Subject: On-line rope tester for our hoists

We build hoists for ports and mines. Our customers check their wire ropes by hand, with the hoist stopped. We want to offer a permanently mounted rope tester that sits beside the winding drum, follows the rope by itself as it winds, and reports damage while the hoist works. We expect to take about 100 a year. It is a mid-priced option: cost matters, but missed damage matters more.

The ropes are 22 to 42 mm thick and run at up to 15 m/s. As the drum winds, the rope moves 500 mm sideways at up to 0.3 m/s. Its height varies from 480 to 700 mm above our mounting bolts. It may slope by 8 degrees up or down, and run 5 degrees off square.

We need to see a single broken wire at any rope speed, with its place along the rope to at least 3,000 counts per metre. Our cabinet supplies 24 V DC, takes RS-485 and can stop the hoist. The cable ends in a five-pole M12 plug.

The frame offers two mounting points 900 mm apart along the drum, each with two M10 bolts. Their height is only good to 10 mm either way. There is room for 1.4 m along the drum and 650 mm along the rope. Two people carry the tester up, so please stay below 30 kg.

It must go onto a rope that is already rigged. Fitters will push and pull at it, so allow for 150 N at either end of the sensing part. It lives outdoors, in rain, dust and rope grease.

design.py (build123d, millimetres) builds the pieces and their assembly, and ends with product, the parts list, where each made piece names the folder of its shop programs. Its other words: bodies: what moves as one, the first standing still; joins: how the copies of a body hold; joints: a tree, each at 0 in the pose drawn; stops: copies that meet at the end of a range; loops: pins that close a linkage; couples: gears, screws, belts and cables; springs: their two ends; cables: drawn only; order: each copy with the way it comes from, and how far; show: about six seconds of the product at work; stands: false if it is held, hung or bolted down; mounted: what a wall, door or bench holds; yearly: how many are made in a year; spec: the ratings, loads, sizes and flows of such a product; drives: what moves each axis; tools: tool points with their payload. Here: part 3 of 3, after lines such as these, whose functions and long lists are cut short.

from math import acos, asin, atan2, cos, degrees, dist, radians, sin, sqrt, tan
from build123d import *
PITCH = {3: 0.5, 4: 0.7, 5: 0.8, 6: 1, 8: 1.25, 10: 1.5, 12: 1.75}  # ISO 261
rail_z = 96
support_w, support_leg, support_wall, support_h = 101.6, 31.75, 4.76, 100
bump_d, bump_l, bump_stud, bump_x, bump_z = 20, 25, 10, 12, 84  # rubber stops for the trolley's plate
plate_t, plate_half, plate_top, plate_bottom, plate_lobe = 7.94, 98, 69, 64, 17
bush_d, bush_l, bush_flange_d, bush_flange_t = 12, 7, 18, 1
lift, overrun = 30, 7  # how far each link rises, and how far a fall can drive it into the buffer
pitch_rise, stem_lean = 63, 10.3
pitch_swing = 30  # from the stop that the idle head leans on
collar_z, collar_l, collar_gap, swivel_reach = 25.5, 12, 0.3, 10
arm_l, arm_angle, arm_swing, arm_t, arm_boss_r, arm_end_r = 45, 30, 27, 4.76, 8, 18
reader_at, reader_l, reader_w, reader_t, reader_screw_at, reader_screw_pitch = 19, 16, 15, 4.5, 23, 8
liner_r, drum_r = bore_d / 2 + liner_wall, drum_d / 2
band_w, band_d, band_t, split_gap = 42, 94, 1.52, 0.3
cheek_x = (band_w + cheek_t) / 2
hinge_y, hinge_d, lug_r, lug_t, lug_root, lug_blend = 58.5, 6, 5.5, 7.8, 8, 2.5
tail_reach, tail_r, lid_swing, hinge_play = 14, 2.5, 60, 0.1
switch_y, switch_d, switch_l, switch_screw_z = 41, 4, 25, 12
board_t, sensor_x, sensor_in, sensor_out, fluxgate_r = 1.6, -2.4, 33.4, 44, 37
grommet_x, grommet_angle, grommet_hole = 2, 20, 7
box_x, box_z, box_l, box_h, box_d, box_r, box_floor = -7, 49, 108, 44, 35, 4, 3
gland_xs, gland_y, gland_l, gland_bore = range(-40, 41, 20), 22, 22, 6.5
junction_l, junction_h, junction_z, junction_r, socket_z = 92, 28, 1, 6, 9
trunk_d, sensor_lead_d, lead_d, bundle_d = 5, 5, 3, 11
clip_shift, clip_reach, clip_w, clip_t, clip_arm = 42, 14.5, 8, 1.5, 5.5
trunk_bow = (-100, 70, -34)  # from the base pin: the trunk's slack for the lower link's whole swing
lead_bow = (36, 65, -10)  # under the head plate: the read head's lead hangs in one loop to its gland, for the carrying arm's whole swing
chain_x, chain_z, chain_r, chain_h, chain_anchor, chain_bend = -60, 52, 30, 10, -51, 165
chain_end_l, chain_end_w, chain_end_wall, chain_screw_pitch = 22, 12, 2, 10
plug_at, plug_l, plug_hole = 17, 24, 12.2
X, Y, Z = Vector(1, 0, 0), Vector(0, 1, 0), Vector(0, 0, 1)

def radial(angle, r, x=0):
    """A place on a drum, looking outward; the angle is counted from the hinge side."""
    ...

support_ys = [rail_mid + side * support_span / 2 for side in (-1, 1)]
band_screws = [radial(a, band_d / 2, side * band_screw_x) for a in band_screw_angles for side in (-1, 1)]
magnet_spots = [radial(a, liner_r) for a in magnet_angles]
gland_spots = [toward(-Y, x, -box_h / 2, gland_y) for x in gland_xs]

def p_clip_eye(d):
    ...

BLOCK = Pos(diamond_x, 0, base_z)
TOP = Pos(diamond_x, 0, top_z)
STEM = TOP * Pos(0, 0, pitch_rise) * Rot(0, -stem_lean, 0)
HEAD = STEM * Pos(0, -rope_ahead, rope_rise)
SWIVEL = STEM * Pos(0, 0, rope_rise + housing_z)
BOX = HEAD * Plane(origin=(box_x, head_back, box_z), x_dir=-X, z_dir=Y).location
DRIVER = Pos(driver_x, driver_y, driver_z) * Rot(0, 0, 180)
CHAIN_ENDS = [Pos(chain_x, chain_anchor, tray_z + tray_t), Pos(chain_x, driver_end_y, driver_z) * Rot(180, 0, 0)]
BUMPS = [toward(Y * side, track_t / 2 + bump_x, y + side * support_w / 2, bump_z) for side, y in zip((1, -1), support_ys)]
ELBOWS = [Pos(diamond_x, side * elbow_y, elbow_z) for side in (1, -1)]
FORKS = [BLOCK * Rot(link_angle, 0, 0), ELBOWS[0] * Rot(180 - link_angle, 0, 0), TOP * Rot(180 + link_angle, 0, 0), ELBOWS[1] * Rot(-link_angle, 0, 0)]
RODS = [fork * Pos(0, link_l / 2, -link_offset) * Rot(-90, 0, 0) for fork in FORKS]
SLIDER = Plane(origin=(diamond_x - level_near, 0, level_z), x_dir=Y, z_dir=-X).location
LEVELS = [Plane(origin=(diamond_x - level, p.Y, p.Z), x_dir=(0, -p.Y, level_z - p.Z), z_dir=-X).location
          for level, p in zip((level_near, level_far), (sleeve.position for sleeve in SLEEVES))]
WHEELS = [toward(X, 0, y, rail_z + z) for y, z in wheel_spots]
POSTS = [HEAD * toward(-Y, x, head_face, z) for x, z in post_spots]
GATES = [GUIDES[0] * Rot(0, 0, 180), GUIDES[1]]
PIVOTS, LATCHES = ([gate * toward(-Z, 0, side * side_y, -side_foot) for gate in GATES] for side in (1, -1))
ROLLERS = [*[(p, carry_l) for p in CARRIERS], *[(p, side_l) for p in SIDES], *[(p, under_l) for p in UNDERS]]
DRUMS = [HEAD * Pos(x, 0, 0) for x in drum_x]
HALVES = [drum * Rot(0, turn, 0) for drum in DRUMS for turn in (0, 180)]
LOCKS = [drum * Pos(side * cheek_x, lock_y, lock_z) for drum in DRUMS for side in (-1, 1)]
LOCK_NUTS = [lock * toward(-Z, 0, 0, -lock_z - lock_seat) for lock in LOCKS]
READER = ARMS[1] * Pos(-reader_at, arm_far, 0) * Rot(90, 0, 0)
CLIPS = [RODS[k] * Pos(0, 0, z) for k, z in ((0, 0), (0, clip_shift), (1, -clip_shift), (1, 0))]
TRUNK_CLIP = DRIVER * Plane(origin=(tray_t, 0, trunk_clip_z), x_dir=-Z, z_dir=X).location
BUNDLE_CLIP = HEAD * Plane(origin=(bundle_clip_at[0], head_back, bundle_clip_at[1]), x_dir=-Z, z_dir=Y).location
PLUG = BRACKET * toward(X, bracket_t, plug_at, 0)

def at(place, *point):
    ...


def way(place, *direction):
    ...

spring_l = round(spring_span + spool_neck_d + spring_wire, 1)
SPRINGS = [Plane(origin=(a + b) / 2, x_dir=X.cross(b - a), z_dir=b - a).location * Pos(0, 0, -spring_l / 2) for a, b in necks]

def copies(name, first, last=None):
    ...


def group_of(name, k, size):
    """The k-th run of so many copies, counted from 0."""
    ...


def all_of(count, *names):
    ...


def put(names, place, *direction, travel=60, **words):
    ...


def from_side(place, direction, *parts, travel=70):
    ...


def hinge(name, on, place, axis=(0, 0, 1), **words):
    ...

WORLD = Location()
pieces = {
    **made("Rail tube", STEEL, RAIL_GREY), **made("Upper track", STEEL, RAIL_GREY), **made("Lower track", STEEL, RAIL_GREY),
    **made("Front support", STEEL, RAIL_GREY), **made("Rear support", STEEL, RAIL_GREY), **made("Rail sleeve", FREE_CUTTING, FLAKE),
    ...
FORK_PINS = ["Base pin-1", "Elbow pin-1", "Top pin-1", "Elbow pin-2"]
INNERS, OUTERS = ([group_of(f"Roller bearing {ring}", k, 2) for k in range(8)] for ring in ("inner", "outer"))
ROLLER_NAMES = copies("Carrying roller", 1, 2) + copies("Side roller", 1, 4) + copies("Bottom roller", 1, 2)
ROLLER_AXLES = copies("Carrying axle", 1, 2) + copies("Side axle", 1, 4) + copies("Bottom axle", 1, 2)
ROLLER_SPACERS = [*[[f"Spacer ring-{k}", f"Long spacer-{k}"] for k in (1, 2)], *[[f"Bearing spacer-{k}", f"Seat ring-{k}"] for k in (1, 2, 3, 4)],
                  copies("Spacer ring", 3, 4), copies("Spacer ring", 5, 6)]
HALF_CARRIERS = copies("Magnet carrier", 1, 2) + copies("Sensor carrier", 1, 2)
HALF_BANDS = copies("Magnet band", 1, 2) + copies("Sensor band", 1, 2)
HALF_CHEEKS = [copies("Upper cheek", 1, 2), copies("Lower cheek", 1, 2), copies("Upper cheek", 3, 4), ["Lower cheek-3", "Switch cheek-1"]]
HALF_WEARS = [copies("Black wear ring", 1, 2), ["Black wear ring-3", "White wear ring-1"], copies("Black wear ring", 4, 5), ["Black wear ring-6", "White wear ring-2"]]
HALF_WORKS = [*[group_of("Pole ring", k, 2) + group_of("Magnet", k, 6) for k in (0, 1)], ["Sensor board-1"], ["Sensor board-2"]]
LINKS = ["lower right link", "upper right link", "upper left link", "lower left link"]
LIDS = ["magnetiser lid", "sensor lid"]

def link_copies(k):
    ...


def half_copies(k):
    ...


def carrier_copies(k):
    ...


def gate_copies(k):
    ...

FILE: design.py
bodies = {
    "rail": ["Rail tube-1"],
    "trolley": [*all_of(1, "Trolley plate", "Pivot block", "Buffer", "Chain driver", "Trunk clip", "Clip screw"), "Chain end-2", *copies("Chain screw", 3, 4),
                *all_of(2, "Block bush", "Spool", "Ear screw", "Spring", "Driver screw", "Service pin"), *all_of(4, "Block screw", "Wheel axle", "Axle collar", "Axle washer"),
                *all_of(8, "Wheel bearing inner", "Wheel spacer", "Axle nut")],
    **{f"wheel {k + 1}": [f"Wheel-{k + 1}", *group_of("Wheel bearing outer", k, 2)] for k in range(4)},
    LINKS[0]: [*link_copies(0), "Spool-3", "Spool screw-1", *copies("Cable clip", 1, 2)],
    LINKS[1]: [*link_copies(1), "Stop pin-1", "Far sleeve-1", "Level washer-2", "Level screw-2", *copies("Cable clip", 3, 4)],
    LINKS[2]: [*link_copies(2), "Near sleeve-1", "Level washer-1", "Level screw-1"],
    LINKS[3]: [*link_copies(3), "Stop pin-2", "Spool-4", "Spool screw-2"],
    "top block": [*all_of(1, "Top block", "Clevis", "Level guide", "Rating plate", "Pitch pin", "Pitch set screw"), *all_of(2, "Rating plate screw"),
                  *all_of(4, "Clevis screw", "Level guide screw"), *copies("Block bush", 3, 4), "Pin clip-5"],
    "level link 1": ["Level link-1"],
    "level link 2": ["Level link-2"],
    "level pin": ["Level pin-1", "Level clip-1"],
    "stem": [*all_of(1, "Stem", "Stop collar", "Collar pin", "Stem washer", "Stem nut"), *all_of(2, "Foot bush")],
    "head": [*all_of(1, "Head plate", "Swivel housing", "Junction box", "Junction board", "Box gasket", "Box lid", "Bundle clip"), "Clip screw-2",
             *all_of(2, "Swivel bush", "Arm post", "Post screw", "Post washer", "Post end screw", "Guide arm", "Cross bar", "Bar dowel", "Bar bolt", "Bar washer", "Bar nut",
                     "Jack screw", "Jack nut", "Cradle washer", "Cradle screw", "Drum hanger", "Hinge pin", "Hinge clip", "Board screw"),
             *all_of(4, "Housing screw", "Guide washer", "Guide bolt", "Side washer", "Side nut", "Hanger bolt", "Lid screw", "Swing pin"),
             *all_of(3, "Box screw"), *all_of(5, "Gland"), *all_of(8, "Plate washer", "Plate nut", "Hanger screw"), *half_copies(0), *half_copies(2),
             *[copy for k in range(2, 6) for copy in (ROLLER_AXLES[k], *INNERS[k], *ROLLER_SPACERS[k])]],
    **{f"gate {k + 1}": gate_copies(k) for k in (0, 1)},
    **{f"latch {k}": [f"Latch screw-{k}"] for k in (1, 2)},
    "carrier 1": carrier_copies(0),
    "carrier 2": [*carrier_copies(1), "Read head-1", *all_of(2, "Read head screw")],
    **{f"roller {k + 1}": [ROLLER_NAMES[k], *OUTERS[k], *["Encoder ring-1"] * (k == 1)] for k in range(8)},
    LIDS[0]: half_copies(1),
    LIDS[1]: [*half_copies(3), "Drum switch-1", "Switch screw-1"],
    **{f"{name.lower()} {k}": [f"{name}-{k}"] for name in ("Swing bolt", "Closing nut") for k in (1, 2, 3, 4)},
}

# Machine screws that have no lock nut are set in removable threadlocker; the latch screws have a nylon patch.
joins = [
    ["Upper track-1", "Rail tube-1", "weld"], ["Lower track-1", "Rail tube-1", "weld"],  # MIG stitches in the groove of the tube's corner
    ["Buffer-1", "Pivot block-1", "glue"], ["Encoder ring-1", "Carrying roller-2", "glue"], ["Box gasket-1", "Junction box-1", "glue"],
    ["Collar pin-1", "Stem-1", "press"], *[[f"Bar dowel-{k}", f"Cross bar-{k}", "press"] for k in (1, 2)],
    *[[f"Swing pin-{k}", f"Upper cheek-{k}", "press"] for k in (1, 2, 3, 4)], *[[f"Stop pin-{k}", f"Fork-{2 * k}", "press"] for k in (1, 2)],
    *[[pin, cheek, "press"] for k in range(4) for n, cheek in enumerate(HALF_CHEEKS[k]) for pin in group_of("Cheek pin", 2 * k + n, 2)],
    *[[bush, f"Tongue-{k + 1}", "press"] for k in range(4) for bush in group_of("Tongue bush", k, 2)],
    *[[bush, block, "press"] for k, block in enumerate(("Pivot block-1", "Top block-1")) for bush in group_of("Block bush", k, 2)],
    *[[bush, "Stem-1", "press"] for bush in all_of(2, "Foot bush")], *[[bush, "Swivel housing-1", "press"] for bush in all_of(2, "Swivel bush")],
    *[[ring, f"Wheel-{k + 1}", "press"] for k in range(4) for ring in group_of("Wheel bearing outer", k, 2)],
    *[[ring, ROLLER_NAMES[k], "press"] for k in range(8) for ring in OUTERS[k]],
    *[[insert, HALF_CARRIERS[k], "press"] for k in range(4) for insert in group_of("Insert", k, 4)],  # knurled and set hot
    *[[part, HALF_CARRIERS[k], "glue"] for k in range(4) for part in HALF_WORKS[k]],
    *[[clip, f"Link rod-{k + 1}", "clamp"] for k in (0, 1) for clip in group_of("Cable clip", k, 2)],
]

traverse = [round(y - side * (support_w / 2 + bump_l + plate_half), 2) for side, y in zip((-1, 1), support_ys)]
pitch_range = [0, pitch_swing]
undone, swung = 3 * 360, 100
nuts, bolts = ([f"{name} {k}" for k in (1, 2, 3, 4)] for name in ("closing nut", "swing bolt"))
gates, latches = ([f"{name} {k}" for k in (1, 2)] for name in ("gate", "latch"))
joints = [
    {"name": "traverse", "type": "slide", "on": "rail", "moves": "trolley", "at": [0, 0, rail_z], "axis": [0, 1, 0], "range": traverse},
    *[hinge(f"wheel {k + 1}", "trolley", place) for k, place in enumerate(WHEELS)],
    # The rope raises the head. Lift opens the diamond; sway leans it along the rail, from the right link on the buffer to the left one.
    hinge("sway", "trolley", BLOCK, (1, 0, 0), moves=LINKS[0], range=[0, lift], holds_by="load", after={"lift": lift}),
    hinge("lift", LINKS[0], BLOCK, (-1, 0, 0), moves=LINKS[3], range=[0, 2 * lift], holds_by="load"),
    hinge("right elbow", LINKS[0], ELBOWS[0], (-1, 0, 0), moves=LINKS[1]),
    hinge("left elbow", LINKS[3], ELBOWS[1], (1, 0, 0), moves=LINKS[2]),
    # The levelling links hold the top block on the diamond's diagonal.
    hinge("roll", LINKS[2], TOP, (1, 0, 0), moves="top block"),
    *[hinge(f"level link {k + 1}", LINKS[2 - k], place) for k, place in enumerate(LEVELS)],
    {"name": "level pin", "type": "slide", "on": "top block", "moves": "level pin", "at": at(SLIDER), "axis": [0, 0, 1]},
    hinge("pitch", "top block", STEM, (0, 1, 0), moves="stem", range=pitch_range, holds_by="load"),
    hinge("swivel", "stem", SWIVEL, moves="head", range=[-swivel_reach, swivel_reach], holds_by="load"),
    *[hinge(f"carrier {k + 1}", "head", post, (0, 0, -1), range=[0, arm_swing], holds_by=[f"Clamp washer-{k + 1}", "Head plate-1"]) for k, post in enumerate(POSTS)],
    *[hinge(latch, "head", place, type="screw", pitch=PITCH[5], range=[0, 10 * 360], comes_out=True) for latch, place in zip(latches, LATCHES)],
    # Unlatched, a gate hangs loose on its shoulder screw: it swings aside, and is free along its slot.
    *[hinge(gates[k], "head", place, (0, 0, -1), slack=True, holds_by=[f"Latch screw-{k + 1}", f"Latch cradle-{k + 1}"], after={latches[k]: undone})
      for k, place in enumerate(PIVOTS)],
    *[hinge(f"roller {k + 1}", body, ROLLERS[k][0]) for k, body in enumerate(["carrier 1", "carrier 2", *["head"] * 4, *gates])],
    *[hinge(lid, "head", drum * Pos(0, hinge_y, 0), (1, 0, 0), range=[0, lid_swing], holds_by=[f"Closing nut-{2 * k + 1}", HALF_CHEEKS[2 * k + 1][1]],
            after={**dict.fromkeys(nuts[2 * k:2 * k + 2], undone), **dict.fromkeys(bolts[2 * k:2 * k + 2], swung)}) for k, (lid, drum) in enumerate(zip(LIDS, DRUMS))],
    *[hinge(bolt, "head", place, (-1, 0, 0), range=[0, 185], holds_by="hand", after={nut: undone}) for bolt, nut, place in zip(bolts, nuts, LOCKS)],
    *[hinge(nut, bolt, place, type="screw", pitch=PITCH[5], range=[0, 15 * 360], comes_out=True) for bolt, nut, place in zip(bolts, nuts, LOCK_NUTS)],
]

def bearing_steps(name, ring, k, place, between):
    """A bearing from each end, with the spacer or axle between them."""
    rings = [[f"{ring} inner-{2 * k + n}", f"{ring} outer-{2 * k + n}"] for n in (1, 2)]
    return [{"put": [name]}, put(rings[0], place, 0, 0, -1), put(between, place, 0, 0, 1, travel=110), put(rings[1], place, 0, 0, 1)]


def roller_group(k):
    """A side roller's bearings lie on a spacer and a headed axle; the others' on the shoulders of their axle."""
    place, (lower, upper) = ROLLERS[k][0], ROLLER_SPACERS[k]
    between, below = (lower, ROLLER_AXLES[k]) if 2 <= k < 6 else (ROLLER_AXLES[k], lower)
    return {"group": f"roller {k + 1}", "steps": [*bearing_steps(ROLLER_NAMES[k], "Roller bearing", k, place, between), put(below, place, 0, 0, -1, travel=90), put(upper, place, 0, 0, 1)]}


def block_group(k, name, out):
    """Its bushes are pressed in from inside the slot."""
    bushes = [{"put": [bush], "path": [[-side * (bush_l + 1), 0, 0], [0, 0, out]]} for bush, side in zip(group_of("Block bush", k, 2), (-1, 1))]
    return {"group": name.lower(), "steps": [{"put": [f"{name}-1"]}, *bushes]}


def link_group(k):
    rod = RODS[k]
    shims, bushes = (group_of(name, k, 2) for name in ("Link shim", "Tongue bush"))
    steps = [{"put": [f"Link rod-{k + 1}"]}, put(shims[0], rod, 0, 0, -1), put(shims[1], rod, 0, 0, 1), put(f"Fork-{k + 1}", rod, 0, 0, -1), put(f"Tongue-{k + 1}", rod, 0, 0, 1),
             put([f"Cross screw-{k + 1}", bushes[0]], rod, -1, 0, 0), put(bushes[1], rod, 1, 0, 0)]
    if k in (0, 3):
        steps += from_side(rod, X, f"Spool-{3 + k // 3}", f"Spool screw-{1 + k // 3}")
    if k < 2:
        steps += from_side(rod, -X, group_of("Cable clip", k, 2))
    return {"group": LINKS[k], "steps": steps}


def cheek_group(k, n):
    """Cheek n of half k, with its dowels; an upper one has its swing bolt too."""
    steps = [{"put": [HALF_CHEEKS[k][n]]}, put(group_of("Cheek pin", 2 * k + n, 2), HALVES[k], 1 - 2 * n, 0, 0)]
    if k % 2 == 0:
        steps += [put(f"Swing bolt-{k + n + 1}", HEAD, 0, -1, 0), put(f"Swing pin-{k + n + 1}", HEAD, -1, 0, 0)]
    return {"group": f"cheek {2 * k + n + 1}", "steps": steps}


def half_group(k):
    half, band = HALVES[k], HALF_BANDS[k]
    inserts, screws, ties = (group_of(name, k, 4) for name in ("Insert", "Band screw", "Cheek screw"))
    cheeks = [f"@cheek {2 * k + n}" for n in (1, 2)]
    steps = [{"put": [HALF_CARRIERS[k]]}, put(inserts[:2], half, -1, 0, 0), put(inserts[2:], half, 1, 0, 0)]
    if k < 2:
        magnets = [put(magnet, half * spot, 0, 0, 1) for magnet, spot in zip(HALF_WORKS[k][2:], magnet_spots)]
        steps += [put(HALF_WORKS[k][:2], half, 0, 0, 1), *magnets, put(band, half, 0, 0, 1)]
    else:
        steps += [put(HALF_WORKS[k], half, 0, 0, 1), put(band, half, 0, 0, 1), put(f"Grommet-{k - 1}", half * radial(grommet_angle, 0), 0, 0, 1)]
    steps += [put(screws[n:n + 2], half * band_screws[n], 0, 0, 1) for n in (0, 2)]
    for n, side in enumerate((1, -1)):
        steps += from_side(half, X * side, cheeks[1 - n], HALF_WEARS[k][n], ties[2 * n:2 * n + 2])
    return {"group": f"half {k + 1}", "steps": steps + [put("Drum switch-1", half, 0, 0, -1), put("Switch screw-1", half, 0, 1, 0)] * (k == 3)}


def drum_group(k):
    return {"group": f"drum {k + 1}", "steps": [
        {"put": [f"@half {2 * k + 1}"]}, *from_side(HEAD, Z, f"Drum hanger-{k + 1}", group_of("Hanger screw", k, 4)), put(f"@half {2 * k + 2}", HEAD, 0, 0, -1),
        put(f"Hinge pin-{k + 1}", HEAD, -1, 0, 0, travel=100), put(f"Hinge clip-{k + 1}", HEAD, 0, 1, 0, travel=20), put(group_of("Closing nut", k, 2), HEAD, 0, 0, -1)]}


def carrier_group(k):
    rear = ["Encoder ring-1", "@reader"] if k else ["Far arm-1"]
    front = [f"{name}-{k + 1}" for name in ("Arm post", "Near arm", "Hub cap", "Hub screw", "Post washer", "Post end screw")]
    return {"group": f"carrier {k + 1}", "steps": [{"put": [f"@roller {k + 1}"]}, *from_side(HEAD, Y, *rear), *from_side(HEAD, -Y, *front, travel=90)]}


def gate_group(k):
    screws = group_of("Bottom axle screw", k, 2)
    return {"group": gates[k], "steps": [
        {"put": [f"@roller {k + 7}"]}, *from_side(GATES[k], -Y, f"Latch cradle-{k + 1}", screws[0]), *from_side(GATES[k], Y, f"Cradle-{k + 1}", screws[1])]}


def guide_group(k):
    bar, dowel, arm, bolt, washer, nut, jack, jack_nut = (
        f"{name}-{k + 1}" for name in ("Cross bar", "Bar dowel", "Guide arm", "Bar bolt", "Bar washer", "Bar nut", "Jack screw", "Jack nut"))
    return {"group": f"guide {k + 1}", "steps": [
        {"put": [bar]}, *from_side(HEAD, -Z, f"@roller {2 * k + 3}", f"@roller {2 * k + 4}"), *from_side(HEAD, Z, group_of("Side washer", k, 2), group_of("Side nut", k, 2), dowel, arm),
        *from_side(HEAD, Y, jack_nut, jack), *from_side(HEAD, -Z, bolt), *from_side(HEAD, Z, washer, nut),
        *from_side(HEAD, -Z, f"@gate {k + 1}", f"Cradle washer-{k + 1}", f"Cradle screw-{k + 1}", f"Latch screw-{k + 1}")]}


def support_steps(k):
    return [*from_side(WORLD, X, f"Front support-{k + 1}", group_of("Rail bolt", k, 3), travel=90), *from_side(WORLD, -X, group_of("Rail washer", k, 3), group_of("Rail nut", k, 3)),
            put(f"Bump stop-{k + 1}", BUMPS[k], 0, 0, 1, travel=20)]


def pin_steps(k):
    return [*from_side(WORLD, X, FORK_PINS[k]), put(f"Pin clip-{k + 1}", WORLD, 0, 0, -1, travel=20), put(f"Fork set screw-{k + 1}", FORKS[k], 0, 0, 1, travel=20)]


order = [
    {"group": "rail", "steps": [{"put": ["Rail tube-1"]}, *from_side(WORLD, X, "Upper track-1", "Lower track-1"), *from_side(WORLD, -X, all_of(6, "Rail sleeve"))]},
    *[{"group": f"wheel {k + 1}", "steps": bearing_steps(f"Wheel-{k + 1}", "Wheel bearing", k, place, f"Wheel spacer-{k + 1}")} for k, place in enumerate(WHEELS)],
    block_group(0, "Pivot block", 40), block_group(1, "Top block", -40),
    {"group": "trolley", "steps": [
        {"put": ["Trolley plate-1"]}, *from_side(WORLD, Z, "@pivot block"), *from_side(WORLD, Y, "Buffer-1", travel=80),
        *from_side(WORLD, -X, all_of(4, "Block screw"), copies("Wheel spacer", 5, 8), *[f"@wheel {k}" for k in (1, 2, 3, 4)], all_of(4, "Wheel axle")),
        *from_side(WORLD, X, all_of(4, "Axle collar"), all_of(4, "Axle washer"), copies("Axle nut", 1, 4), copies("Axle nut", 5, 8), all_of(2, "Spool"), all_of(2, "Ear screw"))]},
    *[link_group(k) for k in range(4)],
    {"group": "stem", "steps": [{"put": ["Stem-1"]}, put("Foot bush-1", STEM, 0, -1, 0), put("Foot bush-2", STEM, 0, 1, 0),
                                put("Stop collar-1", STEM, 0, 0, 1, travel=90), put("Collar pin-1", STEM, 0, 1, 0)]},
    *[roller_group(k) for k in range(8)], *[cheek_group(k, n) for k in range(4) for n in (0, 1)], *[half_group(k) for k in range(4)],
    {"group": "reader", "steps": [{"put": ["Far arm-2"]}, *from_side(HEAD, -Y, "Read head-1", all_of(2, "Read head screw"))]},
    *[group(k) for group in (drum_group, carrier_group, gate_group, guide_group) for k in (0, 1)],
    {"group": "housing", "steps": [{"put": ["Swivel housing-1"]}, put("Swivel bush-1", HEAD, 0, 0, -1), put("Swivel bush-2", HEAD, 0, 0, 1)]},
    {"group": "box", "steps": [{"put": ["Junction box-1"]}, *[put(f"Gland-{k + 1}", BOX * spot, 0, 0, 1) for k, spot in enumerate(gland_spots)]]},
    {"group": "head", "steps": [
        {"put": ["Head plate-1"]}, *from_side(HEAD, -Y, "@housing"), *from_side(HEAD, Y, all_of(4, "Housing screw")),
        *from_side(HEAD, -Y, "@guide 1", "@guide 2", all_of(4, "Guide washer"), all_of(4, "Guide bolt"), travel=160),
        *from_side(HEAD, -Y, "@drum 1", "@drum 2", all_of(4, "Hanger bolt"), "@carrier 1", "@carrier 2", travel=160),
        *from_side(HEAD, Y, all_of(8, "Plate washer"), all_of(8, "Plate nut"), all_of(2, "Post screw"), all_of(2, "Clamp washer"), all_of(2, "Clamp nut"), "@box"),
        *from_side(HEAD, -Y, all_of(3, "Box screw"), travel=120),
        *from_side(HEAD, Y, "Junction board-1", all_of(2, "Board screw"), "Box gasket-1", "Box lid-1", all_of(4, "Lid screw"), "Bundle clip-1", "Clip screw-2")]},
    {"group": "tray", "steps": [
        {"put": ["Chain tray-1"]}, *from_side(WORLD, Z, "Chain end-1", copies("Chain screw", 1, 2)), *from_side(WORLD, -X, "Plug bracket-1", all_of(2, "Bracket screw")),
        *from_side(WORLD, Y, "Connector-1", travel=25), *from_side(WORLD, -Y, "Connector nut-1")]},
    {"group": "driver", "steps": [
        {"put": ["Chain driver-1"]}, *from_side(WORLD, -Z, "Chain end-2", copies("Chain screw", 3, 4)), *from_side(WORLD, -X, "Trunk clip-1", "Clip screw-1")]},
    {"put": all_of(2, "Rear support")}, *from_side(WORLD, X, "@rail"), *support_steps(0), *from_side(WORLD, Y, "@trolley", travel=650), *support_steps(1),
    *from_side(WORLD, Z, f"@{LINKS[0]}", f"@{LINKS[3]}"), *pin_steps(0),
    *from_side(WORLD, Z, f"@{LINKS[1]}", f"@{LINKS[2]}"), *pin_steps(1), *pin_steps(3), *from_side(WORLD, -X, all_of(2, "Stop pin")),
    *from_side(WORLD, Z, "@top block"), *pin_steps(2), *from_side(WORLD, Z, "Clevis-1", all_of(4, "Clevis screw")),
    *from_side(WORLD, -X, "Level guide-1", all_of(4, "Level guide screw"), "Level pin-1", "Near sleeve-1", "Far sleeve-1", "Level link-1", "Level link-2"),
    *from_side(WORLD, -X, all_of(2, "Level washer"), all_of(2, "Level screw")), *from_side(WORLD, Z, "Level clip-1", travel=20),
    *from_side(WORLD, X, "Rating plate-1", all_of(2, "Rating plate screw"), all_of(2, "Spring")),
    *from_side(STEM, Z, "@stem"), *from_side(WORLD, -Y, "Pitch pin-1"),
    *from_side(WORLD, X, "Pin clip-5"), *from_side(WORLD, -X, "Pitch set screw-1"),
    *from_side(STEM, Z, "@head", "Stem washer-1", "Stem nut-1", travel=120),
    *from_side(WORLD, -X, "@tray", all_of(3, "Tray screw"), "@driver", all_of(2, "Driver screw")),
    *from_side(WORLD, X, all_of(2, "Service pin")),
]


def via(body, place, point, direction):
    return [body, at(place, *point), way(place, *Vector(direction).normalized())]


def into_box(k):
    """Through a gland to its plug on the junction board."""
    return [via("head", BOX * gland_spots[k], (0, 0, z), -Z) for z in (gland_l + 2, 0, -box_h / 2 - socket_z)]


def from_sensor(body, half):
    return [via(body, half * radial(grommet_angle, r, grommet_x), (0, 0, 0), Z) for r in (sensor_out - 3, drum_r)]


def along_link(k, clips, heading):
    return [via(LINKS[k], CLIPS[n], (-clip_reach, 0, heading * z), Z * heading) for n in clips for z in (-clip_w, clip_w)]


def through_clip(body, place, d, heading, beside=0, above=0):
    x, z = p_clip_eye(d)
    return [via(body, place, (x + beside, heading * y, z + above), Y * heading) for y in (-clip_w / 2, clip_w / 2)]


def in_chain_end(body, k, y):
    return via(body, CHAIN_ENDS[k], (0, y, chain_h / 2), Y)


chain = [in_chain_end("rail", 0, chain_end_l / 2),
         *[via("rail", Pos(chain_x, chain_bend, chain_z + chain_r) * Rot(turn, 0, 0), (0, 0, -chain_r), Y) for turn in (0, 90, 180)],
         in_chain_end("trolley", 1, -chain_end_l / 2)]
RUBBER = {"finish": "black rubber"}
# 24 V, 0.1 A: from the acquisition station through the M12 connector and the trunk (4 x 0.25 mm2, screened) to the junction board, fused there at 0.5 A.
# 5 V, 0.2 A: from the junction board's converter to both sensor boards (35 mA each, leads of 6 x 0.14 mm2) and the read head (30 mA, 4 x 0.14 mm2).
# 3.3 V, 60 mA: from the 5 V, to the junction board's controller and its RS-485 driver.
# Sensor boards: eight fluxgates, each on its own input of the board's ADC, with no high-pass. Read head: A and B, to the controller's counter.
# Drum switch: 24 V, 10 mA (3 x 0.14 mm2); its PNP output tells the controller that the sensor drum is shut.
# The controller sends every sample down the trunk's RS-485 pair. The station drops the hoist's relay on a severe flaw, an open drum or a silent bus.
# No axis is driven: the rope moves them all.
cables = [
    {"d": trunk_d, **RUBBER, "through": [
        via("rail", PLUG, (0, 0, plug_l), Z), in_chain_end("rail", 0, -chain_end_l / 2), *chain, in_chain_end("trolley", 1, chain_end_l / 2),
        via("trolley", DRIVER, (26, 44, 14), (-0.6, 0, 0.8)), *through_clip("trolley", TRUNK_CLIP, trunk_d, -1), via("trolley", BLOCK, trunk_bow, (0, 1, 0.7)),
        *along_link(0, (0, 1), 1), via(LINKS[0], ELBOWS[0], (-36, -15, 0), Z), *along_link(1, (2, 3), 1),
        via("top block", TOP, (-54, 42, -10), (-0.15, -1, 0)), via("top block", TOP, (-56, 6, 32), (0, 0.2, 1)), *into_box(4)]},
    {"d": chain_h, "finish": "black plastic", "through": chain},
    {"d": lead_d, **RUBBER, "through": [
        via("carrier 2", READER, (0, -reader_w / 2, reader_t / 2), -Y), via("head", HEAD, lead_bow, (-0.2, 1, 0)), *into_box(0)]},
    {"d": sensor_lead_d, **RUBBER, "through": [
        *from_sensor("head", HALVES[2]), via("head", HEAD, (128, 67, 25), -X), *through_clip("head", BUNDLE_CLIP, bundle_d, 1, -2.6, -1),
        via("head", HEAD, (58, 72, 2), (-0.3, 0.2, -1)), via("head", HEAD, (35, 80, -26), -X), *into_box(1)]},
    {"d": sensor_lead_d, **RUBBER, "through": [
        *from_sensor(LIDS[1], HALVES[3]), via("head", HEAD, (140, 98, 0), Z), *through_clip("head", BUNDLE_CLIP, bundle_d, 1, 2.6, -1),
        via("head", HEAD, (66, 70, -4), (-0.3, 0.2, -1)), via("head", HEAD, (26, 80, -38), -X), *into_box(2)]},
    {"d": lead_d, **RUBBER, "through": [
        *[via(LIDS[1], HALVES[3], (cheek_x, switch_y, split_gap + switch_l + z), Z) for z in (0, 14)], via("head", HEAD, (104, 96, -62), (-0.1, 1, 0.3)),
        via("head", HEAD, (118, 112, -8), (0, -0.2, 1)), *through_clip("head", BUNDLE_CLIP, bundle_d, 1, 0, 3.5),
        via("head", HEAD, (66, 82, -4), (-0.3, 0.2, -1)), via("head", HEAD, (16, 86, -48), -X), *into_box(3)]},
]


def turned(joints_, angle):
    return dict.fromkeys(joints_, angle)


def rope_runs(angle):
    return {f"roller {k + 1}": angle * hand for k, hand in enumerate((1, 1, -1, 1, -1, 1, 1, -1))}


product = {
    "name": "Wire rope inspection follower",
    "yearly": 100,
    "pieces": pieces,
    "bodies": bodies,
    "joins": joins,
    "joints": joints,
    "loops": [{"between": [LINKS[1], LINKS[2]], "at": at(TOP), "axis": [1, 0, 0]},
              *[{"between": [f"level link {k}", "level pin"], "at": at(SLIDER), "axis": [1, 0, 0]} for k in (1, 2)]],
    "couples": [{"follows": f"wheel {k + 1}", "drive": "traverse", "between": [f"Wheel-{k + 1}", "Upper track-1"], "friction": True} for k in (0, 1)],
    "stops": [
        *[{"joint": "traverse", "at": end, "between": ["Trolley plate-1", f"Bump stop-{k + 1}"]} for k, end in enumerate(traverse)],
        {"joint": "sway", "at": 0, "between": ["Fork-1", "Buffer-1"]}, {"joint": "lift", "at": 0, "between": ["Tongue-4", "Buffer-1"]},
        {"joint": "sway", "at": lift, "between": ["Tongue-4", "Buffer-1"]}, {"joint": "lift", "at": 2 * lift, "between": ["Stop pin-1", "Tongue-1"]},
        *[{"joint": "pitch", "at": end, "between": ["Stem-1", "Clevis-1"]} for end in pitch_range],
        *[{"joint": "swivel", "at": side * swivel_reach, "between": ["Head plate-1", "Stop collar-1"]} for side in (-1, 1)],
        *[{"joint": lid, "at": lid_swing, "between": [HALF_CHEEKS[2 * k + 1][0], HALF_CHEEKS[2 * k][1]]} for k, lid in enumerate(LIDS)],
    ],
    "springs": [{"copy": f"Spring-{k + 1}", "from": ["trolley", at(place)], "to": [link, at(place, 0, 0, spring_l)]} for k, (place, link) in enumerate(zip(SPRINGS, LINKS[::3]))],
    "cables": cables,
    "order": order,
    "show": [
        {"move": turned(nuts + latches, undone), "seconds": 0.3},
        {"move": turned(bolts, swung), "seconds": 0.3},
        {"move": {**turned(LIDS, lid_swing), **turned(gates, 140)}, "seconds": 0.6},
        {"move": {"lift": 30, "sway": 15, "pitch": stem_lean, "carrier 1": 15, "carrier 2": 15}, "seconds": 1},
        {"move": turned(LIDS + gates, 0), "seconds": 0.6},
        {"move": turned(bolts, 0), "seconds": 0.3},
        {"move": turned(nuts + latches, 0), "seconds": 0.3},
        {"move": {"traverse": -300, "lift": 52, "sway": 25, "pitch": 20, "swivel": 8, **rope_runs(1080)}, "seconds": 1.5},
        {"move": {"traverse": 150, "lift": 16, "sway": 9, "pitch": 3, "swivel": -8, **rope_runs(2520)}, "seconds": 1.9},
    ],
    "drives": [],  # the follower is passive
    "tools": [{"on": "Head plate-1", "at": at(DRUMS[1]), "payload_kg": 0}],
    "stands": False,
    "mounted": all_of(2, "Front support", "Rear support"),
    "spec": {"grams": 24000, "volts": 24},
}
